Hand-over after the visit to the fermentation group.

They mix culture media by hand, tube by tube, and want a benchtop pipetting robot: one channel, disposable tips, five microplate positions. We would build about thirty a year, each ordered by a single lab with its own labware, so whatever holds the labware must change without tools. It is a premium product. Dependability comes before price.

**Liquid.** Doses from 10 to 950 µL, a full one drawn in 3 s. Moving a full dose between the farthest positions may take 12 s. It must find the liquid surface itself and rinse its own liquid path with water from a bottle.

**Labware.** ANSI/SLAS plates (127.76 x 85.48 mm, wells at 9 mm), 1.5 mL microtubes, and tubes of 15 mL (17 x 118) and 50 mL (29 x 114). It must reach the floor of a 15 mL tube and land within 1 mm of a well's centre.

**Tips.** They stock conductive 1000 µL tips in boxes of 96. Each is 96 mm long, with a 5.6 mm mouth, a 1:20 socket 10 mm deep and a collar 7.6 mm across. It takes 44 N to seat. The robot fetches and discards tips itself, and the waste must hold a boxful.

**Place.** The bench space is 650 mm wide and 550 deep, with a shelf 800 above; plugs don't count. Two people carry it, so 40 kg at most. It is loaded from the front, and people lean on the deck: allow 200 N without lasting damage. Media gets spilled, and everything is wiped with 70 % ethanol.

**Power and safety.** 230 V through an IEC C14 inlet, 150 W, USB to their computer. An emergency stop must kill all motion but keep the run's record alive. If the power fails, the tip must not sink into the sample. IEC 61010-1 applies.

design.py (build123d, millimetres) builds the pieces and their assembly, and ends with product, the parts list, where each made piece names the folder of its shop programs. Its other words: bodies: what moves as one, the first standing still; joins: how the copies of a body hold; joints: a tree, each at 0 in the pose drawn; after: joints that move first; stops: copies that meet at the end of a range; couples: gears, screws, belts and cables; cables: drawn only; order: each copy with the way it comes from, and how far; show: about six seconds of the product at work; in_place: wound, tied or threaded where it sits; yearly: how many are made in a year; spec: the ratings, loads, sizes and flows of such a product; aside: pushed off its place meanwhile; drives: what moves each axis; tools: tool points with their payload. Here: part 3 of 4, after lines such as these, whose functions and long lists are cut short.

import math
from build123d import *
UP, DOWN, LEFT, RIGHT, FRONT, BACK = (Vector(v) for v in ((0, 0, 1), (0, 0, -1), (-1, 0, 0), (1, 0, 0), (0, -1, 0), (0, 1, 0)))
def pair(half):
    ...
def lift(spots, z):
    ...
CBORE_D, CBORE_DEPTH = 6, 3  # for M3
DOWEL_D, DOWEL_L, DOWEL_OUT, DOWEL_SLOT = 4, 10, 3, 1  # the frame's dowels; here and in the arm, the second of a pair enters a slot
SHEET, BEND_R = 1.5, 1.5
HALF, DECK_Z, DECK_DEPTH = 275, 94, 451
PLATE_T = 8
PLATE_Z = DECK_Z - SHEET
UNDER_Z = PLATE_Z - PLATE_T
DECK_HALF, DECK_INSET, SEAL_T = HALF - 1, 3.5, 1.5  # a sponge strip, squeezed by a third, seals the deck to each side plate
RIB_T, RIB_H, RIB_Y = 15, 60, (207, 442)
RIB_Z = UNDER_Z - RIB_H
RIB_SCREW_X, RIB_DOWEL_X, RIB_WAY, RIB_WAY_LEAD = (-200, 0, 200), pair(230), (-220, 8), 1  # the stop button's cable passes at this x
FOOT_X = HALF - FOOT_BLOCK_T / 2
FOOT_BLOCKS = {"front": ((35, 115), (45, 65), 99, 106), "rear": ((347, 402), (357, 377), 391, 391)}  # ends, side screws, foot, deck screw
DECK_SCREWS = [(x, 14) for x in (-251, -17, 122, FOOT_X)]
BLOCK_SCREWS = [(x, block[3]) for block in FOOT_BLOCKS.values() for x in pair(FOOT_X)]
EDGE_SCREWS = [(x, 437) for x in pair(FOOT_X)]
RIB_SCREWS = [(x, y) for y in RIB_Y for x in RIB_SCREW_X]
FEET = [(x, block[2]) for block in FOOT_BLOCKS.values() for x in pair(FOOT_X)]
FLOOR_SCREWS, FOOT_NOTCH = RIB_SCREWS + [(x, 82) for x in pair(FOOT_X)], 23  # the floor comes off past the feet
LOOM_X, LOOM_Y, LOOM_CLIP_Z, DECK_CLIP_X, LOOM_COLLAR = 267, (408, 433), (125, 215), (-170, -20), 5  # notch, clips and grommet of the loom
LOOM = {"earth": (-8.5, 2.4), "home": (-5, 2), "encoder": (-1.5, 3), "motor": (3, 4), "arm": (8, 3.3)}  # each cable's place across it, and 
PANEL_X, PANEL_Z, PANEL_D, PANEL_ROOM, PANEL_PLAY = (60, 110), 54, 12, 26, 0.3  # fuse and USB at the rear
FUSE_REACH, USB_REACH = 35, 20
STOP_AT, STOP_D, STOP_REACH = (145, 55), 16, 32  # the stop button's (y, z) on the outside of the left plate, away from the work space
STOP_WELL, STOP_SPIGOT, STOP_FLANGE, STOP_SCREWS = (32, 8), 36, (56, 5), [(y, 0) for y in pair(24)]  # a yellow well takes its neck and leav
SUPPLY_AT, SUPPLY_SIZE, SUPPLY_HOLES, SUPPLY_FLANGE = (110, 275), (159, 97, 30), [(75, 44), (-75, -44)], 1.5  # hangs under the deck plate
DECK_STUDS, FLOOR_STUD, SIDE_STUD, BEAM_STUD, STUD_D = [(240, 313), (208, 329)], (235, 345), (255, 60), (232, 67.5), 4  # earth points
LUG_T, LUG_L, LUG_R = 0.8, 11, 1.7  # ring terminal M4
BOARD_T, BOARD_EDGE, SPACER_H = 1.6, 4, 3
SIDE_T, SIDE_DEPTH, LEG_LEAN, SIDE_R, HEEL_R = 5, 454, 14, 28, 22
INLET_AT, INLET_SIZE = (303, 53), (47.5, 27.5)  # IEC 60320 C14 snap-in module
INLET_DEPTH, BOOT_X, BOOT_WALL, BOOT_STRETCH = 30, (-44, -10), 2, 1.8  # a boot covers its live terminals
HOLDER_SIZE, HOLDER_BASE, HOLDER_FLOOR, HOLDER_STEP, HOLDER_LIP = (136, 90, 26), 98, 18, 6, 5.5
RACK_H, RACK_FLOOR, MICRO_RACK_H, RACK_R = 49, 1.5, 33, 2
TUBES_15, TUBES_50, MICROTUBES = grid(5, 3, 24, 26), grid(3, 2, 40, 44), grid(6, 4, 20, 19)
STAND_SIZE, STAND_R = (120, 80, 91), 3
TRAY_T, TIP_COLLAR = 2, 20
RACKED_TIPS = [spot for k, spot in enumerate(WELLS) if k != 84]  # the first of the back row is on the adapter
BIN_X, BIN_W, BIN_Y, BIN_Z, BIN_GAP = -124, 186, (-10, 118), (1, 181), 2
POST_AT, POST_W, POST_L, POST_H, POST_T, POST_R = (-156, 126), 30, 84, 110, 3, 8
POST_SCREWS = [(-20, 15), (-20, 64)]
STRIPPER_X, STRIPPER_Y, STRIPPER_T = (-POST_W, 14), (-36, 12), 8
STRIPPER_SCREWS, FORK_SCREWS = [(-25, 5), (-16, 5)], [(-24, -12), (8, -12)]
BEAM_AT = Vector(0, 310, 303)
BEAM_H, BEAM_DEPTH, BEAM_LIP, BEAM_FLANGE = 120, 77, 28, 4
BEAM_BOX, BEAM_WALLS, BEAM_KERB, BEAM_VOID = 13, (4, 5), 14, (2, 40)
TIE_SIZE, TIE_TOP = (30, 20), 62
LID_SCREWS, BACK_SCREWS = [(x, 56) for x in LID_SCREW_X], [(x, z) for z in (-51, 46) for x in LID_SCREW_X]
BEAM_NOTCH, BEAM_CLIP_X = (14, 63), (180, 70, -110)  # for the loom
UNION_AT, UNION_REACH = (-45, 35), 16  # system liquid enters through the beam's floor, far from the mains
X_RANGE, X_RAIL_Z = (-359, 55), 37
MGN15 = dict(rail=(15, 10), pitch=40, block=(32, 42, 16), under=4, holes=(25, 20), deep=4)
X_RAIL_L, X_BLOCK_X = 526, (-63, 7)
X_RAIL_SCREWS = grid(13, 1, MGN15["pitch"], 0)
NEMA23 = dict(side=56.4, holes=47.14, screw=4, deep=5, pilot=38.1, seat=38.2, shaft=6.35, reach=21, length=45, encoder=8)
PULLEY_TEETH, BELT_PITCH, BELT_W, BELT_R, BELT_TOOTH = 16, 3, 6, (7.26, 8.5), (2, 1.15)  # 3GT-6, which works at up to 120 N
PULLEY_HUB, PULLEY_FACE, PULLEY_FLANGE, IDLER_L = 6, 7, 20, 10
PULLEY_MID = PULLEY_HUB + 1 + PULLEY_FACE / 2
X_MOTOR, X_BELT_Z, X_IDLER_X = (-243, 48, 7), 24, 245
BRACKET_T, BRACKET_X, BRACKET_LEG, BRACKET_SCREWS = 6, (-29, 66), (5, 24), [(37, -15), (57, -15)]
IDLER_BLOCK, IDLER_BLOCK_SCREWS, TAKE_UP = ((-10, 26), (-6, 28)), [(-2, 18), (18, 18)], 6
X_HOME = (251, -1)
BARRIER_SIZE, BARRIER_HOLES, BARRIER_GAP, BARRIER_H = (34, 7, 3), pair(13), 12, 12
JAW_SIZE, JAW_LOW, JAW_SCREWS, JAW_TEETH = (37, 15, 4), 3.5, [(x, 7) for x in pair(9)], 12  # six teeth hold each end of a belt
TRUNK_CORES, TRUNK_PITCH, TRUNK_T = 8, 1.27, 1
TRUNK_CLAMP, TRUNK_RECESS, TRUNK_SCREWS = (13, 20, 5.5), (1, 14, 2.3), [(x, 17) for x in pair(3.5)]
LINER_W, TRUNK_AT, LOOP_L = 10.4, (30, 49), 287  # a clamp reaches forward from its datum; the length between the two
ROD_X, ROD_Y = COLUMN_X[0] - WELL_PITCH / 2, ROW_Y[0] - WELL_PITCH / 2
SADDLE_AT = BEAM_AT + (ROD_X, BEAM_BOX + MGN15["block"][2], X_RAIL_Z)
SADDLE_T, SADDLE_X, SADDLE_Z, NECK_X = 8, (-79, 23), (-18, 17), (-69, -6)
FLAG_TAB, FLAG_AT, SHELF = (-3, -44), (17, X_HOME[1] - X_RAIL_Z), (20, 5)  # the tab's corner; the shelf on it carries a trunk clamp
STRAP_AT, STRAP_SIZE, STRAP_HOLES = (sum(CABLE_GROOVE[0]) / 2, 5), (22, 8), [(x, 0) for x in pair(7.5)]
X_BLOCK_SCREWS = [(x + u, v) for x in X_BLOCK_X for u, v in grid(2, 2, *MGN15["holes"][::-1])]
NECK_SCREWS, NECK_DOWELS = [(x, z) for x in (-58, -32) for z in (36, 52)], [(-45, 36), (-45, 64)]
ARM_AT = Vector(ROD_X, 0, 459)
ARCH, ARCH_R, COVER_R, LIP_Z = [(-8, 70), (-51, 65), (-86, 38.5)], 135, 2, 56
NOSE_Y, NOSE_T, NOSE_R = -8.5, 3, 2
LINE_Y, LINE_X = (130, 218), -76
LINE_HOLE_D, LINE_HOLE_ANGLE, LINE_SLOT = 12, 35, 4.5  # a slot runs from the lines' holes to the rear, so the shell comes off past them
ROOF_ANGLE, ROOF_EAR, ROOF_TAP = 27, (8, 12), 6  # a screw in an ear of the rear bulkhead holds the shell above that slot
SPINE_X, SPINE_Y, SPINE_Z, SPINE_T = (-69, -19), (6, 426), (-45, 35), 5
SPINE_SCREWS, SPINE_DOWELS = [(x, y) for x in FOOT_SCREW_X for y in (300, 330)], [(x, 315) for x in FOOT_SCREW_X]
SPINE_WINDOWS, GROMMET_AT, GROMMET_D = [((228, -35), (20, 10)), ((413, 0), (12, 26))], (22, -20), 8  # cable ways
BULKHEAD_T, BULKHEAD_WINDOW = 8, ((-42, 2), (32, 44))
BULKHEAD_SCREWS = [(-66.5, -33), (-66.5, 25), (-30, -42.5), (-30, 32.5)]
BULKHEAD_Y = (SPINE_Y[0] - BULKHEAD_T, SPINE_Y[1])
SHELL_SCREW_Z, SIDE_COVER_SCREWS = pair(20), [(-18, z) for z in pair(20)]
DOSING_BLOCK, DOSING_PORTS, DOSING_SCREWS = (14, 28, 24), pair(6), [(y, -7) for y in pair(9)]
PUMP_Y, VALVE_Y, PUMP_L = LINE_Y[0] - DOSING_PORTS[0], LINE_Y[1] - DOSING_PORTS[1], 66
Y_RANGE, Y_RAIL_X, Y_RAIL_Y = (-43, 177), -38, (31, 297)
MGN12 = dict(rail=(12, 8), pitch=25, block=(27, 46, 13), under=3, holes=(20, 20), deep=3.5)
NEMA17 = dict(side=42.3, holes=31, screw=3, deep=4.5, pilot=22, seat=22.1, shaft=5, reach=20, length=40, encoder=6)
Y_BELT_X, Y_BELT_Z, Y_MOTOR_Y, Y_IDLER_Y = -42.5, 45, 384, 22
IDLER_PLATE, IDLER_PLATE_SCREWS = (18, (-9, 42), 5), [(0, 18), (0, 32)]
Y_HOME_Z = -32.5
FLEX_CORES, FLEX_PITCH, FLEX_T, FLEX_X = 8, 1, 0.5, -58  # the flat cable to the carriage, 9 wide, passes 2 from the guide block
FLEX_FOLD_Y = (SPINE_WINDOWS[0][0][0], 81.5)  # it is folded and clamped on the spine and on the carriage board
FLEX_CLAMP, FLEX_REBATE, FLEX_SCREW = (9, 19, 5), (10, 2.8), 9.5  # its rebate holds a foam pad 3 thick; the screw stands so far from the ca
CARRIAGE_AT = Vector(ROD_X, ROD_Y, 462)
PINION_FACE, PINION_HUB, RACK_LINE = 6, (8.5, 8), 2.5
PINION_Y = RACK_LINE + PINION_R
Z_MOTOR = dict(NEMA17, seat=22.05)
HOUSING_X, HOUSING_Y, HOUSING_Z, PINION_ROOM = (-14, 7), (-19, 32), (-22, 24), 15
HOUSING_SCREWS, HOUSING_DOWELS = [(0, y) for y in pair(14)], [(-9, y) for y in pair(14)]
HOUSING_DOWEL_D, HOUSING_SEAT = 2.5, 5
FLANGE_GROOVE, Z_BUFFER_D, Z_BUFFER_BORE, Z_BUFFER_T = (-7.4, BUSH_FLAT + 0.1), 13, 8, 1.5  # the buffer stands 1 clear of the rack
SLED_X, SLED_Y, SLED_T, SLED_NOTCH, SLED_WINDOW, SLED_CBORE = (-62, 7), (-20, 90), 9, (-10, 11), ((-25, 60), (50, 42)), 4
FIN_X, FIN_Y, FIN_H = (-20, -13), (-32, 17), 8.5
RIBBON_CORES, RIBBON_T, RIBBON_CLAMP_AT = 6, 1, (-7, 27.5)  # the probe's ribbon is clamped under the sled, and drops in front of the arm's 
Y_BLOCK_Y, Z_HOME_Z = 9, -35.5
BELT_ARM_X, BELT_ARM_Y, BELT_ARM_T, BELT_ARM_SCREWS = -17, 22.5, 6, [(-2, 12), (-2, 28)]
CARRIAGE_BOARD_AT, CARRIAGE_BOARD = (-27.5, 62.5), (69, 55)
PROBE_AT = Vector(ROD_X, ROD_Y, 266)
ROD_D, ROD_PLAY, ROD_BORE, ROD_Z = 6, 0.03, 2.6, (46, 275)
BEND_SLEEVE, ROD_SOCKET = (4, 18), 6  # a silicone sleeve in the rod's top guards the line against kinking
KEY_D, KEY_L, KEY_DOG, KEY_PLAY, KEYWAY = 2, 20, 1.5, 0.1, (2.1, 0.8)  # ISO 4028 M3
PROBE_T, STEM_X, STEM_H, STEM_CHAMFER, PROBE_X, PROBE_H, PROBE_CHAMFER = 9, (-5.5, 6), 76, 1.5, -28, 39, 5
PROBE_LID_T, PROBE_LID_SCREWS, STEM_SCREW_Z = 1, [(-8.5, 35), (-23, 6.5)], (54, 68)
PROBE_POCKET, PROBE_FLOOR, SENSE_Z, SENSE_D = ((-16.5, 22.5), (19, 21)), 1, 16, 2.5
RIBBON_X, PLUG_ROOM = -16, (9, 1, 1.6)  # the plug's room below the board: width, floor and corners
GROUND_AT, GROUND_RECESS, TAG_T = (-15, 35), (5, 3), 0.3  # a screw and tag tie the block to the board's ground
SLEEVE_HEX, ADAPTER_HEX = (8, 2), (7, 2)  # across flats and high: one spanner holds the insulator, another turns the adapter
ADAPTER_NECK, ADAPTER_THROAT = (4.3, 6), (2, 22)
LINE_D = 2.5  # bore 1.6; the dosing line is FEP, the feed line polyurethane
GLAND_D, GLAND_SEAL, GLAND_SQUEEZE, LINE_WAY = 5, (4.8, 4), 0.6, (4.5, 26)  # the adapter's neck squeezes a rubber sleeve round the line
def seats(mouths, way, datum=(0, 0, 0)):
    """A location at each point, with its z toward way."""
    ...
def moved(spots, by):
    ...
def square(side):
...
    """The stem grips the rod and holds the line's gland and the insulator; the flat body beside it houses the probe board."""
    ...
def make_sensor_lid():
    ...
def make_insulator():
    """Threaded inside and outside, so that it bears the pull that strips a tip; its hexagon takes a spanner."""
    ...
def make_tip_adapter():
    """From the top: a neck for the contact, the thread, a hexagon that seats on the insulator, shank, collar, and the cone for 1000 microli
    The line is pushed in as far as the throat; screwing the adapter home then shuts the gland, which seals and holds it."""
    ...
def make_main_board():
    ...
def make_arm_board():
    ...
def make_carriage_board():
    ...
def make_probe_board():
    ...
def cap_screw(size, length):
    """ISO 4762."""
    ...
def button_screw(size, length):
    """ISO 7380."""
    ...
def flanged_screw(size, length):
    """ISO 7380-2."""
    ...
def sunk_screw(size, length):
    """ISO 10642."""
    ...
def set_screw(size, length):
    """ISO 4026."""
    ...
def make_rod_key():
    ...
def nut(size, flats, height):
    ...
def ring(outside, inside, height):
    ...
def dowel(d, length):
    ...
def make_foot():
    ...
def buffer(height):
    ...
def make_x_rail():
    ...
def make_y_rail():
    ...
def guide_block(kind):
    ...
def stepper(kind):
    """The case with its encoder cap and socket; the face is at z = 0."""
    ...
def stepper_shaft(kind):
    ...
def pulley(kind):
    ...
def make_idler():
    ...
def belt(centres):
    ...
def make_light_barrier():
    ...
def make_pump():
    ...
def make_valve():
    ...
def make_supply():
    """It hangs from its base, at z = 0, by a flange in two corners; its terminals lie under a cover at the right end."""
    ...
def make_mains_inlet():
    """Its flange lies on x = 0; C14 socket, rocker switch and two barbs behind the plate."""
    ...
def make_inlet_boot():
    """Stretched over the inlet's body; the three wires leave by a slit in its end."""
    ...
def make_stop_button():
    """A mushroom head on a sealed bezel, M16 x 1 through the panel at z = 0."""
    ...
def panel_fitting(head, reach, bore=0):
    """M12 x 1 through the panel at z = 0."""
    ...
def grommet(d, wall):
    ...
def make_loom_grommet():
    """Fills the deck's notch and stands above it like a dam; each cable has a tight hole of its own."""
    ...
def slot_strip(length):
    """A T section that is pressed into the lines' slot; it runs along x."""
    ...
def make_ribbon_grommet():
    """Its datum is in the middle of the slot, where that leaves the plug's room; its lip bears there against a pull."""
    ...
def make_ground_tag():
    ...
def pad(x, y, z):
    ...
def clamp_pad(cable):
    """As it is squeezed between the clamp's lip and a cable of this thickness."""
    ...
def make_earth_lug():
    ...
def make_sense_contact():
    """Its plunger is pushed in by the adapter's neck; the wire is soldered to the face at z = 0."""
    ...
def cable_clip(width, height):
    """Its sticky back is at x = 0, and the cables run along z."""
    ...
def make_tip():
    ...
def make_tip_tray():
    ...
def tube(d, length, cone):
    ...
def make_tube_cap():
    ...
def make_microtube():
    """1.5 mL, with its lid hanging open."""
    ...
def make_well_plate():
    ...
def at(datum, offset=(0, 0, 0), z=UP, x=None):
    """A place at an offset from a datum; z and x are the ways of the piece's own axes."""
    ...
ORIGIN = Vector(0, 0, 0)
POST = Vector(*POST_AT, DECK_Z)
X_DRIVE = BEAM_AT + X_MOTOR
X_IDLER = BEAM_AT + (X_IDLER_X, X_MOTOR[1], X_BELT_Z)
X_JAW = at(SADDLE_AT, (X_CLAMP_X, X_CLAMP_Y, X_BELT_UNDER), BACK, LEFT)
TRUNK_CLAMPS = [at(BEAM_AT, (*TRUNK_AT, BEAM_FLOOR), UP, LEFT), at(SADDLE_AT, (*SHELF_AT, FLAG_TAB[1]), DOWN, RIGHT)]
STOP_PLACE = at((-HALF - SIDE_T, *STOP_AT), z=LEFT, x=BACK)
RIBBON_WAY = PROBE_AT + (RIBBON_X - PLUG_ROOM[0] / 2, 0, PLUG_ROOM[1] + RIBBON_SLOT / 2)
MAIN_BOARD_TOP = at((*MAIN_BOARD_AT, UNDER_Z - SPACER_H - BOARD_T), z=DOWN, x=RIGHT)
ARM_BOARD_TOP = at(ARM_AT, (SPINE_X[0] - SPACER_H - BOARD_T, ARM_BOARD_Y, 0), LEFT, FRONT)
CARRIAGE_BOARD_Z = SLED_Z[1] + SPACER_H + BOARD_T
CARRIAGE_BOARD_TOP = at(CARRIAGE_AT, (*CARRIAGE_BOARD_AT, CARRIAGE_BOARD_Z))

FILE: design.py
FLEX_CLAMPS = [at(ARM_AT, (FLEX_X, FLEX_FOLD_Y[0], SPINE_FLOOR)), at(CARRIAGE_AT, (*RIBBON_CLAMP_AT, SLED_Z[0]), DOWN, FRONT), at(CARRIAGE_AT, (FLEX_X, FLEX_FOLD_Y[1], CARRIAGE_BOARD_Z))]
ROOF_SCREW_AT, ROOF_SCREW_WAY = on_roof(ROOF_ANGLE, BULKHEAD_Y[1] + BULKHEAD_T / 2)
STRIP_Y = [(LINE_Y[0] + LINE_HOLE_D / 2 + 2, LINE_Y[1] - LINE_HOLE_D / 2 - 2), (LINE_Y[1] + LINE_HOLE_D / 2 + 2, BULKHEAD_Y[1] + BULKHEAD_T)]
GROUND_TAG = at(PROBE_AT, (GROUND_AT[0], PROBE_LID_T - PROBE_T / 2 + GROUND_RECESS[1], GROUND_AT[1]), FRONT, DOWN)
LOOM_BEND_Z = DECK_Z + LOOM_COLLAR + 3
Y_DRIVE = ARM_AT + (Y_BELT_X, Y_MOTOR_Y, SPINE_CEILING)
Y_IDLER = ARM_AT + (Y_BELT_X, Y_IDLER_Y, Y_BELT_Z)
Y_JAW = at(CARRIAGE_AT, Y_CLAMP, LEFT, FRONT)
Z_DRIVE = CARRIAGE_AT + (HOUSING_X[0], PINION_Y, 0)
PUMP_END = ARM_AT + (SPINE_X[0] - DOSING_BLOCK[0] / 2, PUMP_Y - DOSING_BLOCK[1] / 2, 0)
X_PULLEY_Z, Y_PULLEY_Z = X_BELT_Z - X_MOTOR[2] - PULLEY_MID, Y_BELT_Z - SPINE_CEILING - PULLEY_MID
TRAY_AT = Vector(*STAND_AT, DECK_Z + STAND_SIZE[2])
JAW_BACK = BELT_R[1] - BELT_R[0] + JAW_SIZE[2]
POCKET_EDGE = PROBE_POCKET[0][0] + PROBE_POCKET[1][0] / 2
# Each earth stud: the piece that it is clinched into, where and which way it stands out, that wall's thickness, and the ways of its lugs
EARTH_POINTS = {
    "inlet": ("Deck plate-1", (*DECK_STUDS[0], UNDER_Z), DOWN, PLATE_T, [LEFT]),
    "star": ("Deck plate-1", (*DECK_STUDS[1], UNDER_Z), DOWN, PLATE_T, [RIGHT, FRONT, LEFT, BACK, RIGHT + BACK]),
    "left": ("Left plate-1", (-HALF, *SIDE_STUD), RIGHT, SIDE_T, [UP]),
    "right": ("Right plate-1", (HALF, *SIDE_STUD), LEFT, SIDE_T, [UP]),
    "beam": ("Beam-1", BEAM_AT + (*BEAM_STUD, BEAM_FLOOR), UP, BEAM_FLANGE, [RIGHT]),
    "floor": ("Floor-1", (*FLOOR_STUD, RIB_Z), UP, SHEET, [BACK]),
}
LUGS = {name: [at(foot, way * LUG_T * k, way, tail) for k, tail in enumerate(tails)] for name, (_, foot, way, _, tails) in EARTH_POINTS.items()}

if __name__ == "__main__":
    side_screw, block_screw, deck_screw, post_screw = flanged_screw(6, 16), flanged_screw(5, 20), flanged_screw(5, 8), button_screw(5, 12)
    button_3x6, button_3x8, button_3x10, button_4x10 = (button_screw(*size) for size in ((3, 6), (3, 8), (3, 10), (4, 10)))
    cap_2x5, cap_3x8, cap_3x10, cap_3x12, cap_3x16, cap_3x22 = (cap_screw(*size) for size in ((2, 5), (3, 8), (3, 10), (3, 12), (3, 16), (3, 22)))
    cap_4x10, cap_4x14, cap_4x16, cap_4x20, cap_5x20 = (cap_screw(*size) for size in ((4, 10), (4, 14), (4, 16), (4, 20), (5, 20)))
    sunk_3x12, sunk_4x16, sunk_5x16, set_3x3, set_3x5 = sunk_screw(3, 12), sunk_screw(4, 16), sunk_screw(5, 16), set_screw(3, 3), set_screw(3, 5)
    stud, lug, lock_washer, earth_nut, line_grommet, flex_pad = dowel(STUD_D, 16), make_earth_lug(), ring(8, 4.3, 0.5), nut(4, 7, 3.2), grommet(LINE_HOLE_D, SHEET), clamp_pad(FLEX_T)
    front_block, rear_block, foot, foot_nut, panel_nut, pin = make_front_block(), make_rear_block(), make_foot(), nut(6, 10, 5.2), nut(PANEL_D, 18, 6), make_deck_pin()
    spacer, frame_dowel, dowel_4x12, dowel_small, clip, beam_clip = ring(6, 3.2, SPACER_H), dowel(DOWEL_D, DOWEL_L), dowel(4, 12), dowel(HOUSING_DOWEL_D, 10), cable_clip(26, 7), cable_clip(9, 9)
    bin_pin, trunk_clamp, flex_clamp, deck_seal = make_bin_pin(), make_trunk_clamp(), make_flex_clamp(), pad((0, SEAL_T), (DECK_INSET, DECK_DEPTH - DECK_INSET), (UNDER_Z, DECK_Z))
    liner = pad(pair(TRUNK_CLAMP[0] / 2), (TRUNK_RECESS[1] - LINER_W, TRUNK_RECESS[1]), (TRUNK_T, TRUNK_RECESS[2]))
    x_block, x_buffer, y_buffer, barrier, idler, idler_sleeve, jaw = guide_block(MGN15), buffer(15), buffer(10), make_light_barrier(), make_idler(), ring(7, 4, IDLER_L), make_belt_jaw()
    bush, holder, tip, tube_15, tube_50, cap, microtube = make_z_bush(), make_plate_holder(), make_tip(), tube(16.8, 118, 22), tube(28.6, 114, 15), make_tube_cap(), make_microtube()

    assembly = Compound(children=[
        at(ORIGIN) * make_deck_plate(),  # Deck plate-1
        at(ORIGIN) * make_deck_skin(),  # Deck skin-1

        at((0, RIB_Y[0], RIB_Z)) * make_cross_rib(),  # Cross rib-1
        at((0, RIB_Y[1], RIB_Z)) * make_rear_rib(),  # Rear rib-1
        *[at((x, FOOT_BLOCKS["front"][0][0], RIB_Z)) * front_block for x in pair(FOOT_X)],  # Front block
        *[at((x, FOOT_BLOCKS["rear"][0][0], RIB_Z)) * rear_block for x in pair(FOOT_X)],  # Rear block
        at((-HALF - SIDE_T, 0, 0)) * make_left_plate(),  # Left plate-1
        at((HALF, 0, 0)) * make_right_plate(),  # Right plate-1
        at((0, 0, FLOOR_Z)) * make_floor(),  # Floor-1
        *[at((x, 0, 0)) * deck_seal for x in (-HALF, HALF - SEAL_T)],  # Deck seal
        *[seat * frame_dowel for x, way in zip(pair(HALF + DOWEL_OUT), (RIGHT, LEFT)) for seat in seats([(x, y, z) for y, z in SIDE_DOWELS], way)],  # Side dowel
        *[seat * frame_dowel for seat in seats(lift(DECK_DOWELS, UNDER_Z + DOWEL_OUT), DOWN)],  # Deck dowel
        *[seat * side_screw for x, way in zip(pair(HALF + SIDE_T), (LEFT, RIGHT)) for seat in seats([(x, y, z) for y, z in SIDE_SCREWS], way)],  # Side screw
        *[seat * sunk_4x16 for seat in seats(lift(RIB_SCREWS, PLATE_Z), UP)],  # Rib screw
        *[seat * deck_screw for seat in seats(lift(DECK_SCREWS, DECK_Z), UP)],  # Deck screw
        *[seat * block_screw for seat in seats(lift(BLOCK_SCREWS, DECK_Z), UP)],  # Block screw
        *[seat * button_3x8 for seat in seats(lift(EDGE_SCREWS, DECK_Z), UP)],  # Edge screw
        *[seat * button_4x10 for seat in seats(lift(FLOOR_SCREWS, FLOOR_Z), DOWN)],  # Floor screw
        *[at(spot) * foot for spot in lift(FEET, 0)],  # Foot
        *[seat * foot_nut for seat in seats(lift(FEET, RIB_Z), DOWN)],  # Foot nut
        *[at(spot) * pin for spot in lift(DECK_PINS, DECK_Z)],  # Deck pin
        *[at(spot) * bin_pin for spot in lift(BIN_PINS, DECK_Z)],  # Bin pin

        at((*SUPPLY_AT, UNDER_Z)) * make_supply(),  # Supply-1
        *[seat * button_3x8 for seat in seats(lift(SUPPLY_SCREWS, UNDER_Z - SUPPLY_FLANGE), DOWN)],  # Supply screw
        *[seat * spacer for seat in seats(lift(MAIN_BOARD_SCREWS, UNDER_Z), DOWN)],  # Main board spacer
        MAIN_BOARD_TOP * Pos(0, 0, -BOARD_T) * make_main_board(),  # Main board-1
        *[seat * button_3x10 for seat in seats(lift(MAIN_BOARD_SCREWS, UNDER_Z - SPACER_H - BOARD_T), DOWN)],  # Main board screw
        *[at(spot, -way * wall, way) * stud for _, spot, way, wall, _ in EARTH_POINTS.values()],  # Earth stud
        *[place * lug for places in LUGS.values() for place in places],  # Earth lug
        *[places[-1] * Pos(0, 0, LUG_T) * lock_washer for places in LUGS.values()],  # Lock washer
        *[places[-1] * Pos(0, 0, LUG_T + 0.5) * earth_nut for places in LUGS.values()],  # Earth nut
        at((HALF + SIDE_T, *INLET_AT)) * make_mains_inlet(),  # Mains inlet-1
        at((HALF + SIDE_T, *INLET_AT)) * make_inlet_boot(),  # Inlet boot-1
        STOP_PLACE * make_stop_well(),  # Stop well-1
        *[STOP_PLACE * Pos(x, y) * button_3x10 for x, y in STOP_SCREWS],  # Stop screw
        STOP_PLACE * Pos(0, 0, -STOP_WELL[1]) * make_stop_button(),  # Stop button-1
        at((STOP_FLANGE[1] - HALF, *STOP_AT), z=RIGHT) * nut(STOP_D, 19, 4),  # Stop nut-1
        at((PANEL_X[0], DECK_DEPTH, PANEL_Z), z=BACK) * panel_fitting(4, FUSE_REACH),  # Fuse holder-1
        at((PANEL_X[1], DECK_DEPTH, PANEL_Z), z=BACK) * panel_fitting(2, USB_REACH, 9),  # USB socket-1
        at(BEAM_AT, (*UNION_AT, -BEAM_H / 2), DOWN) * panel_fitting(4, UNION_REACH, LINE_D + 0.1),  # Liquid union-1
        *[seat * panel_nut for seat in [*seats([(x, DECK_DEPTH - SHEET, PANEL_Z) for x in PANEL_X], FRONT), at(BEAM_AT, (*UNION_AT, BEAM_FLOOR))]],  # Panel nut
        *[at((HALF, up_the_leg(LOOM_AT[1], z, LOOM_BEND_Z), z)) * Rot(LEG_LEAN, 0, 0) * clip for z in LOOM_CLIP_Z],  # Loom clip
        *[at((x, DECK_STUDS[1][1], UNDER_Z), z=RIGHT, x=UP) * clip for x in DECK_CLIP_X],  # Deck clip
        *[at(BEAM_AT, (x, TROUGH_Y, BEAM_FLOOR), RIGHT, DOWN) * beam_clip for x in BEAM_CLIP_X],  # Beam clip
        at(ORIGIN) * make_loom_grommet(),  # Loom grommet-1

        at(BEAM_AT) * make_beam(),  # Beam-1
        at(BEAM_AT) * make_tie_bar(),  # Tie bar-1
        at(BEAM_AT) * make_beam_lid(),  # Beam lid-1
        *[seat * button_3x6 for seat in seats([(x, BEAM_DEPTH + SHEET, z) for x, z in LID_SCREWS], BACK, BEAM_AT)],  # Lid screw
        at(BEAM_AT, (0, BEAM_DEPTH, 0)) * make_beam_back(),  # Beam back-1
        *[seat * button_3x6 for seat in seats([(x, BEAM_DEPTH + SHEET, z) for x, z in BACK_SCREWS], BACK, BEAM_AT)],  # Back screw
        *[place * trunk_clamp for place in TRUNK_CLAMPS],  # Trunk clamp
        *[place * liner for place in TRUNK_CLAMPS],  # Trunk liner
        *[place * Pos(x, y, TRUNK_CLAMP[2]) * button_3x10 for place in TRUNK_CLAMPS for x, y in TRUNK_SCREWS],  # Trunk clamp screw
        at(BEAM_AT) * make_loop_guide(),  # Loop guide-1
        *[seat * button_3x6 for seat in seats(lift(GUIDE_SCREWS, GUIDE_FOOT_Z + SHEET), UP, BEAM_AT)],  # Guide screw
        at(BEAM_AT, (0, BEAM_BOX, X_RAIL_Z), BACK, RIGHT) * make_x_rail(),  # X rail-1
        *[seat * cap_3x10 for seat in seats([(x, BEAM_BOX + 5.5, X_RAIL_Z) for x, _ in X_RAIL_SCREWS], BACK, BEAM_AT)],  # X rail screw
        *[at(BEAM_AT, (ROD_X + x, BEAM_BOX, X_RAIL_Z), BACK, RIGHT) * x_block for x in X_BLOCK_X],  # X block
        *[seat * x_buffer for seat in seats(X_BUFFERS, BACK, BEAM_AT)],  # X buffer
        at(BEAM_AT, (X_HOME[0], BEAM_BOX, X_HOME[1]), BACK, UP) * barrier,  # X barrier-1
        *[seat * cap_3x8 for seat in seats([(X_HOME[0], BEAM_BOX + BARRIER_SIZE[2], X_HOME[1] + z) for z in BARRIER_HOLES], BACK, BEAM_AT)],  # X barrier screw
        at(X_DRIVE) * make_motor_bracket(),  # Motor bracket-1
        *[seat * cap_4x10 for seat in seats([(x, BEAM_BOX - X_MOTOR[1] + BRACKET_LEG[0], z) for x, z in BRACKET_SCREWS], BACK, X_DRIVE)],  # Bracket screw
        at(X_DRIVE) * stepper(NEMA23),  # X motor-1
        at(X_DRIVE) * stepper_shaft(NEMA23),  # X motor shaft-1
        *[seat * cap_4x10 for seat in seats(lift(square(NEMA23["holes"]), BRACKET_T), UP, X_DRIVE)],  # X motor screw
        at(X_DRIVE, (0, 0, X_PULLEY_Z)) * pulley(NEMA23),  # X pulley-1
        at(X_DRIVE, (NEMA23["shaft"] / 2 + 4.5, 0, X_PULLEY_Z + PULLEY_HUB / 2), RIGHT) * set_3x5,  # Pulley screw-1
        at(X_IDLER, (0, 0, IDLER_L / 2)) * make_idler_block(),  # Idler block-1
        *[seat * cap_4x20 for seat in seats(lift(IDLER_BLOCK_SCREWS, TIE_TOP - 8 - X_BELT_Z), UP, X_IDLER)],  # Idler block screw
        at(X_IDLER) * idler,  # Idler-1
        at(X_IDLER, (0, 0, -IDLER_L / 2)) * idler_sleeve,  # Idler sleeve-1
        at(X_IDLER, (0, 0, -IDLER_L / 2), DOWN) * cap_4x20,  # X idler screw-1
        at(X_DRIVE, (0, 0, X_PULLEY_Z + PULLEY_MID)) * belt(X_IDLER_X - X_MOTOR[0]),  # X belt-1

        at(SADDLE_AT) * make_x_carriage(),  # X carriage-1
        *[seat * cap_3x8 for seat in seats([(x, SADDLE_T - CBORE_DEPTH, z) for x, z in X_BLOCK_SCREWS], BACK, SADDLE_AT)],  # X block screw
        at(SADDLE_AT, (FLAG_AT[0], SADDLE_T, FLAG_AT[1]), FRONT) * dowel(4, 20),  # Flag pin-1
        at(SADDLE_AT, (STRAP_AT[0], SADDLE_T, STRAP_AT[1]), BACK, RIGHT) * make_cable_strap(),  # Cable strap-1
        *[seat * button_3x6 for seat in seats([(x, SADDLE_T + SHEET, z) for x, z in STRAP_SCREWS], BACK, SADDLE_AT)],  # Strap screw
        *[place * jaw for place in (X_JAW, Y_JAW)],  # Belt jaw
        *[place * at((x, y, JAW_BACK)) * cap_3x10 for place in (X_JAW, Y_JAW) for x, y in JAW_SCREWS],  # Jaw screw
        at(SADDLE_AT) * make_arm_foot(),  # Arm foot-1
        *[seat * cap_5x20 for seat in seats([(x, SADDLE_T, z) for x, z in NECK_SCREWS], BACK, SADDLE_AT)],  # Neck screw
        *[seat * dowel_4x12 for seat in seats([(x, -6, z) for x, z in NECK_DOWELS], BACK, SADDLE_AT)],  # Neck dowel
        at(ARM_AT) * make_spine(),  # Spine-1
        *[seat * sunk_5x16 for seat in seats(lift(SPINE_SCREWS, SPINE_FLOOR), UP, ARM_AT)],  # Spine screw
        *[seat * dowel_4x12 for seat in seats(lift(SPINE_DOWELS, SPINE_FLOOR), DOWN, ARM_AT)],  # Spine dowel
        at(ARM_AT, (0, BULKHEAD_Y[0], 0)) * make_front_bulkhead(),  # Front bulkhead-1
        at(ARM_AT, (0, BULKHEAD_Y[1], 0)) * make_rear_bulkhead(),  # Rear bulkhead-1
        *[seat * cap_3x12 for y, way in ((BULKHEAD_Y[0] + CBORE_DEPTH, FRONT), (BULKHEAD_Y[1] + BULKHEAD_T - CBORE_DEPTH, BACK)) for seat in seats([(x, y, z) for x, z in BULKHEAD_SCREWS], way, ARM_AT)],  # Bulkhead screw
        at(ARM_AT) * make_arm_shell(),  # Arm shell-1
        at(ARM_AT, (0, NOSE_Y, 0)) * make_arm_nose(),  # Arm nose-1
        *[seat * button_3x6 for seat in seats([(ARCH[2][0], y + BULKHEAD_T / 2, z) for y in BULKHEAD_Y for z in SHELL_SCREW_Z], LEFT, ARM_AT)],  # Shell screw
        at(ARM_AT, ROOF_SCREW_AT, ROOF_SCREW_WAY) * button_3x6,  # Shell screw-5
        *[at(ARM_AT) * Location(roof_plane(y)) * line_grommet for y in LINE_Y],  # Line grommet
        at(ARM_AT) * Location(roof_plane(STRIP_Y[0][0])) * slot_strip(STRIP_Y[0][1] - STRIP_Y[0][0]),  # Front strip-1
        at(ARM_AT) * Location(roof_plane(STRIP_Y[1][0])) * slot_strip(STRIP_Y[1][1] - STRIP_Y[1][0]),  # Rear strip-1
        at(ARM_AT) * make_side_cover(),  # Side cover-1
        *[seat * button_3x8 for y, way in ((BULKHEAD_Y[0] - SHEET, FRONT), (BULKHEAD_Y[1] + BULKHEAD_T + SHEET, BACK)) for seat in seats([(x, y, z) for x, z in SIDE_COVER_SCREWS], way, ARM_AT)],  # Side cover screw

        at(ARM_AT, (Y_RAIL_X, Y_RAIL_MID, Y_RAIL_Z), UP, BACK) * make_y_rail(),  # Y rail-1
        *[seat * cap_4x10 for seat in seats(lift(Y_RAIL_HOLES, SPINE_Z[0]), DOWN, ARM_AT)],  # Y rail screw
        *[seat * y_buffer for seat in seats(lift(Y_BUFFERS, Y_RAIL_Z), UP, ARM_AT)],  # Y buffer
        at(ARM_AT, (SPINE_X[0], *GROMMET_AT), LEFT) * grommet(GROMMET_D, SPINE_T),  # Grommet-1
        *[place * flex_clamp for place in FLEX_CLAMPS],  # Flex clamp
        *[place * flex_pad for place in FLEX_CLAMPS[::2]],  # Flex pad
        FLEX_CLAMPS[1] * clamp_pad(RIBBON_T),  # Ribbon pad-1
        *[place * Pos(0, -FLEX_SCREW, FLEX_CLAMP[2]) * button_3x10 for place in FLEX_CLAMPS[:2]],  # Flex clamp screw
        FLEX_CLAMPS[2] * Pos(0, -FLEX_SCREW, FLEX_CLAMP[2]) * cap_3x16,  # Corner screw-1
        at(ARM_AT, (Y_HOME_X, SPINE_Y[0], Y_HOME_Z), BACK, RIGHT) * barrier,  # Y barrier-1
        *[seat * cap_3x8 for seat in seats([(Y_HOME_X + x, SPINE_Y[0] + BARRIER_SIZE[2], Y_HOME_Z) for x in BARRIER_HOLES], BACK, ARM_AT)],  # Y barrier screw
        at(Y_DRIVE, x=BACK) * stepper(NEMA17),  # Y motor-1
        at(Y_DRIVE, x=BACK) * stepper_shaft(NEMA17),  # Y motor shaft-1
        *[seat * cap_3x8 for seat in seats(lift(Y_MOTOR_SCREWS, SPINE_Z[1]), UP, ARM_AT)],  # Y motor screw
        at(Y_DRIVE, (0, 0, Y_PULLEY_Z), x=BACK) * pulley(NEMA17),  # Y pulley-1
        at(Y_DRIVE, (0, NEMA17["shaft"] / 2 + 4.5, Y_PULLEY_Z + PULLEY_HUB / 2), BACK) * set_3x5,  # Pulley screw-2
        at(ARM_AT, (Y_BELT_X, Y_IDLER_Y, SPINE_Z[1])) * make_idler_plate(),  # Idler plate-1
        *[seat * button_3x10 for seat in seats(lift(IDLER_PLATE_SCREWS, -IDLER_L / 2), UP, Y_IDLER)],  # Idler plate screw
        at(Y_IDLER) * idler,  # Idler-2
        at(Y_IDLER, (0, 0, -IDLER_L / 2)) * idler_sleeve,  # Idler sleeve-2
        at(Y_IDLER, (0, 0, IDLER_L / 2)) * cap_4x14,  # Y idler screw-1
        at(Y_IDLER, x=BACK) * belt(Y_MOTOR_Y - Y_IDLER_Y),  # Y belt-1
        at(ARM_AT, (SPINE_X[0], PUMP_Y, 0)) * make_pump(),  # Pump-1
        at(PUMP_END, (0, -0.1, 0), FRONT) * dowel(3, PUMP_L),  # Pump rotor-1
        at(ARM_AT, (SPINE_X[0], VALVE_Y, 0)) * make_valve(),  # Valve-1
        *[seat * cap_3x16 for seat in seats([(SPINE_X[0] - DOSING_BLOCK[0] + CBORE_DEPTH, y, z) for y, z in DOSING_HOLES], LEFT, ARM_AT)],  # Dosing screw
        ARM_BOARD_TOP * Pos(0, 0, -BOARD_T) * make_arm_board(),  # Arm board-1
        *[seat * spacer for seat in seats([(SPINE_X[0], y, z) for y, z in ARM_BOARD_SCREWS], LEFT, ARM_AT)],  # Arm board spacer
        *[seat * button_3x8 for seat in seats([(SPINE_X[0] - SPACER_H - BOARD_T, y, z) for y, z in ARM_BOARD_SCREWS], LEFT, ARM_AT)],  # Arm board screw

        at(ARM_AT, (Y_RAIL_X, ROD_Y + Y_BLOCK_Y, Y_RAIL_Z), UP, BACK) * guide_block(MGN12),  # Y block-1
        at(CARRIAGE_AT) * make_y_carriage(),  # Y carriage-1
        *[seat * cap_3x8 for seat in seats(lift(Y_BLOCK_SCREWS, SLED_Z[1] - SLED_CBORE), UP, CARRIAGE_AT)],  # Y block screw
        at(CARRIAGE_AT) * make_z_housing(),  # Z housing-1
        *[seat * cap_4x16 for seat in seats(lift(HOUSING_SCREWS, SLED_Z[0]), DOWN, CARRIAGE_AT)],  # Housing screw
        *[seat * dowel_small for seat in seats(lift(HOUSING_DOWELS, SLED_Z[1] - 6), UP, CARRIAGE_AT)],  # Housing dowel
        *[at(CARRIAGE_AT, (0, 0, z), *ways) * bush for z, ways in zip(BUSH_Z, ((DOWN, LEFT), (UP, RIGHT)))],  # Z bush
        at(CARRIAGE_AT, (0, 0, HOUSING_Z[0])) * ring(Z_BUFFER_D, Z_BUFFER_BORE, Z_BUFFER_T),  # Z buffer-1
        at(CARRIAGE_AT, (0, KEYWAY[1] - ROD_D / 2 - KEY_PLAY - KEY_L, 0), FRONT) * make_rod_key(),  # Rod key-1
        at(CARRIAGE_AT, (0, HOUSING_Y[0], 0), FRONT) * nut(3, 5.5, 2.4),  # Key nut-1
        at(Z_DRIVE, z=RIGHT, x=BACK) * stepper(Z_MOTOR),  # Z motor-1
        at(Z_DRIVE, z=RIGHT, x=FRONT) * stepper_shaft(Z_MOTOR),  # Z motor shaft-1
        *[seat * cap_3x22 for seat in seats([(HOUSING_X[1] - CBORE_DEPTH, y, z) for y, z in Z_MOTOR_SCREWS], RIGHT, CARRIAGE_AT)],  # Z motor screw
        at(CARRIAGE_AT, (-PINION_FACE / 2, PINION_Y, 0), RIGHT, FRONT) * make_pinion(),  # Pinion-1
        at(CARRIAGE_AT, (-(PINION_FACE + PINION_HUB[1]) / 2, PINION_Y - Z_MOTOR["shaft"] / 2 - 2.5, 0), FRONT) * set_3x3,  # Pinion screw-1
        at(CARRIAGE_AT, (FIN_X[1], 0, Z_HOME_Z), RIGHT, BACK) * barrier,  # Z barrier-1
        *[seat * cap_3x8 for seat in seats([(FIN_X[1] + BARRIER_SIZE[2], y, Z_HOME_Z) for y in BARRIER_HOLES], RIGHT, CARRIAGE_AT)],  # Z barrier screw
        at(CARRIAGE_AT) * make_belt_arm(),  # Belt arm-1
        *[seat * cap_3x12 for seat in seats(lift(BELT_ARM_SCREWS, HOUSING_Z[1] + BELT_ARM_T), UP, CARRIAGE_AT)],  # Belt arm screw
        CARRIAGE_BOARD_TOP * Pos(0, 0, -BOARD_T) * make_carriage_board(),  # Carriage board-1
        *[seat * spacer for seat in seats(lift(CARRIAGE_BOARD_SCREWS, SLED_Z[1]), UP, CARRIAGE_AT)],  # Carriage board spacer
        *[seat * button_3x10 for seat in seats(lift(CARRIAGE_BOARD_SCREWS[:3], CARRIAGE_BOARD_Z), UP, CARRIAGE_AT)],  # Carriage board screw

        at(PROBE_AT, (0, 0, ROD_Z[0])) * make_z_rod(),  # Z rod-1
        at(PROBE_AT, (0, 0, ROD_Z[1] - ROD_SOCKET)) * ring(BEND_SLEEVE[0] + 0.2, LINE_D, BEND_SLEEVE[1]),  # Bend sleeve-1
        at(PROBE_AT) * make_sensor_block(),  # Sensor block-1
        at(PROBE_AT, (0, 0, GLAND_Z[1]), DOWN) * ring(GLAND_SEAL[0], LINE_D, GLAND_SEAL[1]),  # Gland seal-1
        GROUND_TAG * make_ground_tag(),  # Ground tag-1
        GROUND_TAG * Pos(0, 0, TAG_T) * cap_2x5,  # Ground screw-1
        *[seat * set_3x3 for seat in seats([((ROD_D - ROD_PLAY) / 2 + 3, 0, z) for z in STEM_SCREW_Z], RIGHT, PROBE_AT)],  # Stem screw
        at(PROBE_AT, (PROBE_POCKET[0][0], PROBE_T / 2 - PROBE_FLOOR, PROBE_POCKET[0][1]), FRONT, RIGHT) * make_probe_board(),  # Probe board-1
        at(PROBE_AT, (POCKET_EDGE, 0, SENSE_Z), RIGHT) * make_sense_contact(),  # Sense contact-1
        at(RIBBON_WAY) * make_ribbon_grommet(),  # Ribbon grommet-1
        at(PROBE_AT, (0, -PROBE_T / 2, 0)) * make_sensor_lid(),  # Sensor lid-1
        *[seat * cap_2x5 for seat in seats([(x, -PROBE_T / 2, z) for x, z in PROBE_LID_SCREWS], FRONT, PROBE_AT)],  # Sensor lid screw
        at(PROBE_AT) * make_insulator(),  # Insulator-1

        at(PROBE_AT, (0, 0, -SLEEVE_HEX[1])) * make_tip_adapter(),  # Tip adapter-1
        at(PROBE_AT, (0, 0, TIP_Z)) * tip,  # Tip-1

        at((BIN_X, 0, 0)) * make_bin_wrap(),  # Bin wrap-1
        at((BIN_X, 0, 0)) * make_bin_front(),  # Bin front-1
        at((BIN_X, BIN_Y[1], DECK_Z)) * make_bin_hanger(),  # Bin hanger-1
        at(POST) * make_stripper_post(),  # Stripper post-1
        *[seat * post_screw for seat in seats(lift(POST_SCREWS, POST_T), UP, POST)],  # Post screw
        at(POST, (0, 0, POST_H)) * make_stripper_block(),  # Stripper block-1
        *[seat * sunk_3x12 for seat in seats(lift(STRIPPER_SCREWS, POST_H + STRIPPER_T), UP, POST)],  # Stripper screw
        at(POST, (0, 0, POST_H - POST_T)) * make_stripper_fork(),  # Stripper fork-1
        *[seat * button_3x10 for seat in seats(lift(FORK_SCREWS, POST_H - POST_T), DOWN, POST)],  # Fork screw

        *[at(spot) * holder for spot in lift(HOLDERS_AT, DECK_Z)],  # Plate holder
        at((*HOLDERS_AT[0], DECK_Z + HOLDER_FLOOR)) * make_well_plate(),  # Well plate-1
        at((*HOLDERS_AT[1], DECK_Z + HOLDER_FLOOR)) * make_microtube_rack(),  # Microtube rack-1
        *[at(spot) * Rot(0, 0, 45) * microtube for spot in lift(moved(MICROTUBES, HOLDERS_AT[1]), DECK_Z + HOLDER_FLOOR + RACK_FLOOR)],  # Microtube
        at((*RACK_15_AT, DECK_Z)) * make_rack_15(),  # Rack 15-1
        *[at(spot) * tube_15 for spot in lift(moved(TUBES_15, RACK_15_AT), DECK_Z + RACK_FLOOR)],  # Tube 15
        *[at(spot) * cap for spot in lift(moved([(x, y) for x, y in TUBES_15 if x > 0], RACK_15_AT), DECK_Z + RACK_FLOOR + 118)],  # Tube cap
        at((*RACK_50_AT, DECK_Z)) * make_rack_50(),  # Rack 50-1
        *[at(spot) * tube_50 for spot in lift(moved(TUBES_50, RACK_50_AT), DECK_Z + RACK_FLOOR)],  # Tube 50
        at((*STAND_AT, DECK_Z)) * make_tip_stand(),  # Tip stand-1
        at(TRAY_AT) * make_tip_tray(),  # Tip tray-1
        *[at(TRAY_AT, spot) * tip for spot in lift(RACKED_TIPS, TRAY_T + TIP_COLLAR)],  # Racked tip
    ])


# Sockets on the boards, in each board's own x and y, and the way that the cable leaves. No two on one board take the same plug
MAIN_SOCKETS = {"supply": (46, -28, UP), "stop": (-46, 30, UP), "usb": (-28, 30, UP), "home": (4, 30, UP), "encoder": (23, 30, UP), "motor": (42, 30, UP), "arm": (58, 6, UP)}
ARM_SOCKETS = {"base": (-35, -22, FRONT), "motor": (-64, 7, LEFT), "encoder": (-64, -9, LEFT), "home": (8, -22, FRONT), "carriage": (45, -22, FRONT), "pump": (64, -9, RIGHT), "valve": (64, 8, RIGHT)}
CARRIAGE_SOCKETS = {"arm": (-18, FLEX_FOLD_Y[1] - CARRIAGE_BOARD_AT[1], LEFT), "motor": (-21.5, -16, UP), "encoder": (-29.5, -5.5, UP), "home": (11, -14, DOWN),
                    "probe": (RIBBON_CLAMP_AT[0] - CARRIAGE_BOARD_AT[0], -2, DOWN)}
PROBE_SOCKET, SENSE_PAD, GROUND_PAD = (RIBBON_X - PROBE_POCKET[0][0], -5.8, FRONT), (7, SENSE_Z - PROBE_POCKET[0][1]), (5, 7.5)
PLUG_H, FLEX_SLOT_H, BUNDLE_R = 5, 1, 1.15


def plug(board, socket, side_h=PLUG_H / 2):
    """Where a cable leaves its socket."""
    x, y, way = socket
    height = PLUG_H if way == UP else -BOARD_T - PLUG_H if way == DOWN else side_h
    return (board * Pos(x + 4 * way.X, y + 4 * way.Y, height)).position


def filled_in(corners):
    """None in a corner keeps the coordinate of the one before."""
    places = [Vector(*tuple(corners[0])[:3])]
    for corner in corners[1:]:
        places.append(Vector(*(old if new is None else new for old, new in zip(places[-1], corner))))
    return places


def run(body, radius, *corners):
    """Straight runs with round bends."""
    places = filled_in(corners)
    ways = [(b - a).normalized() for a, b in zip(places, places[1:])]
    points = [[body, places[0], ways[0]]]
    for corner, m, n in zip(places[1:], ways, ways[1:]):
        reach = radius * math.tan(math.radians(m.get_angle(n)) / 2)
        points += [[body, corner - m * reach, m], [body, corner + n * reach, n]]
    return points + [[body, places[-1], ways[-1]]]


def bow(first, places, last):
    """A free loop between two runs; places are (body, point)."""
    points = [first[-1][1], *(Vector(point) for _, point in places), last[0][1]]
    ways = [((b - a).normalized() + (c - b).normalized()).normalized() for a, b, c in zip(points, points[1:], points[2:])]
    return first + [[body, Vector(point), way] for (body, point), way in zip(places, ways)] + last


def cable(d, finish, through):
    return {"d": d, "finish": finish, "through": through}


def cores(count, pitch, *corners):
    """The corners of each core of a flat cable. The cores lie side by side along a corner's fourth entry; without one they are split and bundled."""
    bundle = [Plane(origin=ORIGIN, z_dir=(1, 1, 1)).from_local_coords(place.position) for place in PolarLocations(BUNDLE_R, count)]
    aside = lambda k, across=None: bundle[k] if across is None else across * pitch * (k - (count - 1) / 2)
    return [[place + aside(k, *tuple(corner)[3:]) for place, corner in zip(filled_in(corners), corners)] for k in range(count)]


def loom(name, top):
    """From under the deck, through the grommet and up the right rear leg to the height top."""
    x, y = LOOM_AT[0], LOOM_AT[1] + LOOM[name][0]
    return (x, y, None), (x, y, LOOM_BEND_Z), (x, up_the_leg(y, top, LOOM_BEND_Z), top)


def to_beam(name, height, top):
    """From a socket of the main board across to the loom, and up it."""
    return MAIN[name], (None, None, height), (215, LOOM_AT[1] + LOOM[name][0], None), *loom(name, top)


def trough(across, rise, end):
    """Down into the trough behind the beam's floor, and through its clips as far as x = end."""
    return (240, BEAM_AT.Y + TROUGH_Y + across, None), (200, None, BEAM_AT.Z + BEAM_FLOOR + rise), (end, None, None)


def clamp_mouths(across, d):
    """Where the trunk or the feed line leaves the fixed and the moving clamp for the loop."""
    return [(place * Pos(side, across, d / 2)).position for place, side in zip(TRUNK_CLAMPS, pair(TRUNK_CLAMP[0] / 2))]


def rolling_loop(fixed, moving):
    """From the fixed clamp's mouth along the beam's floor, and up round a half circle to the level of the moving clamp's."""
    r = (moving.Z - fixed.Z) / 2
    middle = Vector((LOOP_L - math.pi * r + fixed.X + moving.X) / 2, fixed.Y, fixed.Z + r)
    return [["frame", middle + spoke * r, way] for spoke, way in ((DOWN, RIGHT), (RIGHT, UP), (UP, LEFT))]


def rolled(fixed, moving):
    """Joins the run that ends at the fixed clamp to the one that starts at the moving clamp."""
    return fixed + rolling_loop(fixed[-1][1], moving[0][1]) + moving


INLET_BACK = Vector(HALF + SIDE_T - INLET_DEPTH, *INLET_AT)
FUSE_BACK = Vector(PANEL_X[0], DECK_DEPTH - FUSE_REACH, PANEL_Z)
TERMINALS = {name: Vector(SUPPLY_AT[0] + SUPPLY_SIZE[0] / 2 - 14, SUPPLY_AT[1] + y, UNDER_Z - 20) for name, y in (("plus", -27), ("minus", -16), ("zero", -5), ("earth", 12), ("neutral", 21), ("live", 30))}
TAILS = {name: [(place * Pos(LUG_L, 0, LUG_R + 0.1)).position for place in places] for name, places in LUGS.items()}
MAIN, ARM, CARRIAGE = ({name: plug(board, socket) for name, socket in sockets.items()} for board, sockets in ((MAIN_BOARD_TOP, MAIN_SOCKETS), (ARM_BOARD_TOP, ARM_SOCKETS), (CARRIAGE_BOARD_TOP, CARRIAGE_SOCKETS)))
VALVE_PORTS, PUMP_PORTS = ([ARM_AT + (LINE_X, y + port, DOSING_BLOCK[2] / 2 + 5) for port in DOSING_PORTS] for y in (VALVE_Y, PUMP_Y))
SLEEVE_TOP = PROBE_AT + (0, 0, ROD_Z[1] - ROD_SOCKET + BEND_SLEEVE[1])
TRUNK_MOUTHS, FEED_MOUTHS = clamp_mouths(TRUNK_RECESS[1] - LINER_W / 2, TRUNK_T), clamp_mouths(TRUNK_RECESS[0] + LINE_D / 2, LINE_D)
FLEX_ENDS = [plug(ARM_BOARD_TOP, ARM_SOCKETS["carriage"], FLEX_SLOT_H), plug(CARRIAGE_BOARD_TOP, CARRIAGE_SOCKETS["arm"], FLEX_SLOT_H)]
FLEX_FOLDS = [place.position + UP * FLEX_T / 2 for place in FLEX_CLAMPS[::2]]
BLACK, GREY, WHITE, EARTH = "black rubber", "grey plastic", "white plastic", "#7fae2a plastic"

MAINS_WIRES = [
    cable(2.4, "brown plastic", run("frame", 8, INLET_BACK + (0, -3, 0), (228, None, None), TERMINALS["live"] + (25, 0, 0), TERMINALS["live"])),
    cable(2.4, "blue plastic", run("frame", 8, INLET_BACK + (0, -12, 0), (228, None, None), TERMINALS["neutral"] + (25, 0, 0), TERMINALS["neutral"])),
]
# Protective earth has a stud to itself in the deck plate, on which the skin is screwed bare; a second stud there feeds side plates, supply,
# beam and floor, whose lead has slack to lay it aside. The last wire earths the 0 V rail, against which the probe senses liquid
EARTH_WIRES = [
    cable(2.4, EARTH, run("frame", 8, INLET_BACK + (0, 10, 0), (218, None, None), (None, None, TAILS["inlet"][0].Z), TAILS["inlet"][0])),
    cable(2.4, EARTH, run("frame", 8, TAILS["star"][0], (252, None, None), (None, SIDE_STUD[0], None), (TAILS["right"][0].X, None, None), TAILS["right"][0])),
    cable(2.4, EARTH, run("frame", 8, TAILS["star"][1], (None, TERMINALS["earth"].Y, None), (None, None, TERMINALS["earth"].Z), TERMINALS["earth"])),
    cable(2.4, EARTH, run("frame", 8, TAILS["star"][2], (-245, None, None), (None, SIDE_STUD[0], None), (TAILS["left"][0].X, None, None), TAILS["left"][0])),
    cable(2.4, EARTH, run("frame", 8, TAILS["star"][3], (None, 375, None), (235, LOOM_AT[1] + LOOM["earth"][0], 68), *loom("earth", TAILS["beam"][0].Z), TAILS["beam"][0] + (10, 0, 0), TAILS["beam"][0])),
    cable(2.4, EARTH, run("frame", 8, TAILS["star"][4], TAILS["star"][4] + (28, 28, 0), (None, 390, 50), TAILS["floor"][0] + (0, 30, 0), TAILS["floor"][0])),
    cable(2, BLACK, run("frame", 7, TERMINALS["zero"] + (0, 0, -3), (195, None, None), (None, TERMINALS["earth"].Y, None), TERMINALS["earth"] + (0, 0, -3))),
]
# Cable ways
BASE_CABLES = [
    cable(2, "red plastic", run("frame", 8, TERMINALS["plus"], (197, None, None), (None, None, 36), (FUSE_BACK.X - 3, 380, None), FUSE_BACK + (-3, -15, 0), FUSE_BACK + (-3, 0, 0))),
    cable(2, "red plastic", run("frame", 8, FUSE_BACK + (3, 0, 0), (None, MAIN["supply"].Y, None), (85, None, 60), (MAIN["supply"].X - 2, None, None), MAIN["supply"] + (-2, 0, 0))),
    cable(2, BLACK, run("frame", 8, TERMINALS["minus"], (203, None, None), (None, None, 36), (MAIN["supply"].X + 2, MAIN["supply"].Y, None), MAIN["supply"] + (2, 0, 0))),
    cable(3.5, BLACK, run("frame", 12, STOP_PLACE.position + RIGHT * (STOP_WELL[1] + STOP_REACH), (RIB_WAY[0], None, None), (None, 235, None), (-200, 323, 81), (0, None, None), (20, None, 48), (MAIN["stop"].X, MAIN["stop"].Y, None), MAIN["stop"])),
    cable(3, BLACK, run("frame", 12, MAIN["usb"], (None, None, PANEL_Z), (PANEL_X[1], 400, None), (None, DECK_DEPTH - USB_REACH, None))),
]
X_CABLES = [
    cable(2, GREY, run("frame", 8, *to_beam("home", 56, 312), (None, BEAM_AT.Y + BEAM_BOX + BARRIER_SIZE[2] / 2, None), (BEAM_AT.X + X_HOME[0] + BARRIER_SIZE[1] / 2, None, None))),
    cable(3, GREY, run("frame", 12, *to_beam("encoder", 51, 266), *trough(2.1, 2.3, -150), (-175, None, 261), (-200, X_DRIVE.Y, None), (X_DRIVE.X + NEMA23["side"] / 2 - 4, None, None))),
    cable(4, BLACK, run("frame", 15, *to_beam("motor", 45, 274), *trough(-1.7, 2.7, -130), (-165, None, 269.5), (-190, X_DRIVE.Y, None), (X_DRIVE.X + NEMA23["side"] / 2 + 4, None, None))),
]
# The trunk and the feed line are 287 long between their clamps, and roll at a radius of 24; at either end of X, 2 or more of each run
# is left straight. The loop bears on the beam's floor and the guide's roof, with the line between the trunk's edge and the guide's wall;
# both rise to the arm in front of that roof.
TRUNK = [cable(TRUNK_T, GREY, rolled(run("frame", 6, *fixed), run("arm", 4, *moving))) for fixed, moving in zip(
    cores(TRUNK_CORES, TRUNK_PITCH, *to_beam("arm", 61, 284), *trough(1.5, 5.8, 45), (25, None, 260), (0, None, None), (None, TRUNK_MOUTHS[0].Y, None), (*(TRUNK_MOUTHS[0] + LEFT * 20), BACK), (*TRUNK_MOUTHS[0], BACK)),
    cores(TRUNK_CORES, TRUNK_PITCH, (*TRUNK_MOUTHS[1], BACK), (174, None, None, BACK), (160, 343, None), (None, None, 308), (170.7, 345, 316), (None, None, 392), (None, ARM["base"].Y, 402), (109, None, None), (None, None, 419), (ARM["base"].X, None, 426), ARM["base"]))]
FEED_LINE = cable(LINE_D, WHITE, bow(
    rolled(run("frame", 8, BEAM_AT + (*UNION_AT, UNION_REACH - BEAM_H / 2 - 2), (None, None, 275), (-20, FEED_MOUTHS[0].Y, None), FEED_MOUTHS[0] + LEFT * 42, FEED_MOUTHS[0]),
           run("arm", 8, FEED_MOUTHS[1], (168, None, None), (152, 344, None), (None, None, 308), (167.4, 345.5, 317), (None, None, 368), (None, 358, 386), (ROD_X, 364, 410), (None, None, 512))),
    [("arm", point) for point in ((173, 362, 545), (157, 352, 574), (127, 322, 593), (94, 282, 596), (75, 247, 589), (75, 228, 572), (88, 219, 545))],
    run("arm", 10, VALVE_PORTS[1] + (0, 0, 34), VALVE_PORTS[1])))
JUMPER_LINE = cable(LINE_D, WHITE, run("arm", 10, VALVE_PORTS[0], (None, None, 492), (None, PUMP_PORTS[1].Y, None), PUMP_PORTS[1]))
# The dosing line holds 1.2 mL, so no air reaches the pump in a stroke of 950 microlitres. The bend sleeve grips it at the rod's top,
# the gland seals it, and it ends at the adapter's throat.
DOSING_LINE = cable(LINE_D, WHITE, bow(
    run("arm", 10, PUMP_PORTS[0], PUMP_PORTS[0] + (0, 0, 34)),
    [("arm", (112, 142, 539)), ("arm", (111, 152, 572)), ("arm", (112, 153, 612)), ("rod", (122, 143, 626)), ("rod", (139, 120, 619)), ("rod", (159, 93, 601)), ("rod", (175, 86, 574))],
    run("rod", 10, SLEEVE_TOP, PROBE_AT + (0, 0, COLLAR_Z - CONE_L + ADAPTER_THROAT[1]))))
ARM_CABLES = [
    cable(2.5, BLACK, run("arm", 9, ARM["motor"], (None, 413, None), (119, None, 463), Y_DRIVE + (-8, 23.5, -35))),
    cable(2, GREY, run("arm", 7, ARM["encoder"], (None, 413, None), (118, None, None), (125, 410, 446), Y_DRIVE + (-12, 12, -43))),
    cable(2, GREY, run("arm", 7, ARM["home"], (None, None, 420.5), (None, 60, None), (None, 40, 439), (None, 22, None), (135, None, None), (156.5, 12, None), (None, None, 430))),
    cable(2.5, BLACK, run("arm", 9, ARM["pump"], (None, 246, None), (None, 228, 432), (None, 52, None), (None, None, 452.5))),
    cable(2, BLACK, run("arm", 7, ARM["valve"], (None, 246, None), (None, 231, 442), (None, VALVE_Y + 10, None))),
]
# The flat cable to the carriage is 170 long between its clamps, and rolls at a radius of 13; its upper run and the bend are drawn as one sweep
# Its contacts lie on the same side at both ends: pin 1 of the arm board's socket meets pin 8 of the carriage board's
FLEX_CABLE = [cable(FLEX_T, WHITE, run("arm", 1.5, *fixed) + run("carriage", 1.5, *moving)) for fixed, moving in zip(
    cores(FLEX_CORES, FLEX_PITCH, (*FLEX_ENDS[0], FRONT), (None, None, 426.5, FRONT + DOWN), (108, FLEX_FOLDS[0].Y, None, FRONT + DOWN), (None, None, FLEX_FOLDS[0].Z, FRONT), (*FLEX_FOLDS[0], FRONT + LEFT), (None, 240, None, LEFT)),
    cores(FLEX_CORES, FLEX_PITCH, (*(FLEX_FOLDS[1] + BACK * 12), LEFT), (*FLEX_FOLDS[1], BACK + LEFT), (*(FLEX_FOLDS[1] + RIGHT * 5.5), BACK), (*FLEX_ENDS[1], BACK)))]
CARRIAGE_CABLES = [
    cable(2.5, BLACK, run("carriage", 9, CARRIAGE["motor"], (None, None, Z_DRIVE.Z), (None, Z_DRIVE.Y + Z_MOTOR["side"] / 2 + 4, None))),
    cable(2, GREY, run("carriage", 7, CARRIAGE["encoder"], (None, None, Z_DRIVE.Z), (None, Z_DRIVE.Y + Z_MOTOR["side"] / 2 - 4, None))),
    cable(2, GREY, run("carriage", 7, CARRIAGE["home"], (None, None, 426.5), (None, 113, None), (168.5, ROD_Y + BARRIER_SIZE[0] / 2, None))),
]
# The white ribbon to the probe drops 4 in front of the arm's foot at the end of Y. It enters the sensor block's side, above its underside,
# and its cores are split beyond the grommet.
RIBBON_LOOP = [("carriage", (163, 104, 392)), ("carriage", (131, 100, 368)), ("carriage", (108, 94, 358)), ("carriage", (92, 86, 335)), ("rod", (86, 80, 307)), ("rod", (93, 82, 282)), ("rod", (120, 87, 268))]
PROBE_RIBBON = [cable(RIBBON_T, WHITE, bow(run("carriage", 3.2, *upper), [(body, place) for (body, _), place in zip(RIBBON_LOOP, loop)], run("rod", 3, *lower))) for upper, loop, lower in zip(
    cores(RIBBON_CORES, RIBBON_T, (*CARRIAGE["probe"], RIGHT), (None, None, CARRIAGE_AT.Z + SLED_Z[0] - RIBBON_T / 2, RIGHT), (None, ROD_Y + 19.5, None, RIGHT), (None, None, 415, RIGHT)),
    cores(RIBBON_CORES, RIBBON_T, *[(*place, BACK) for _, place in RIBBON_LOOP]),
    cores(RIBBON_CORES, RIBBON_T, (*(RIBBON_WAY + LEFT * 16), BACK), (ROD_X + RIBBON_X, None, None, BACK), (None, None, 272.9, BACK), (None, ROD_Y + 1, 277, RIGHT), (None, None, 278.4, RIGHT)))]
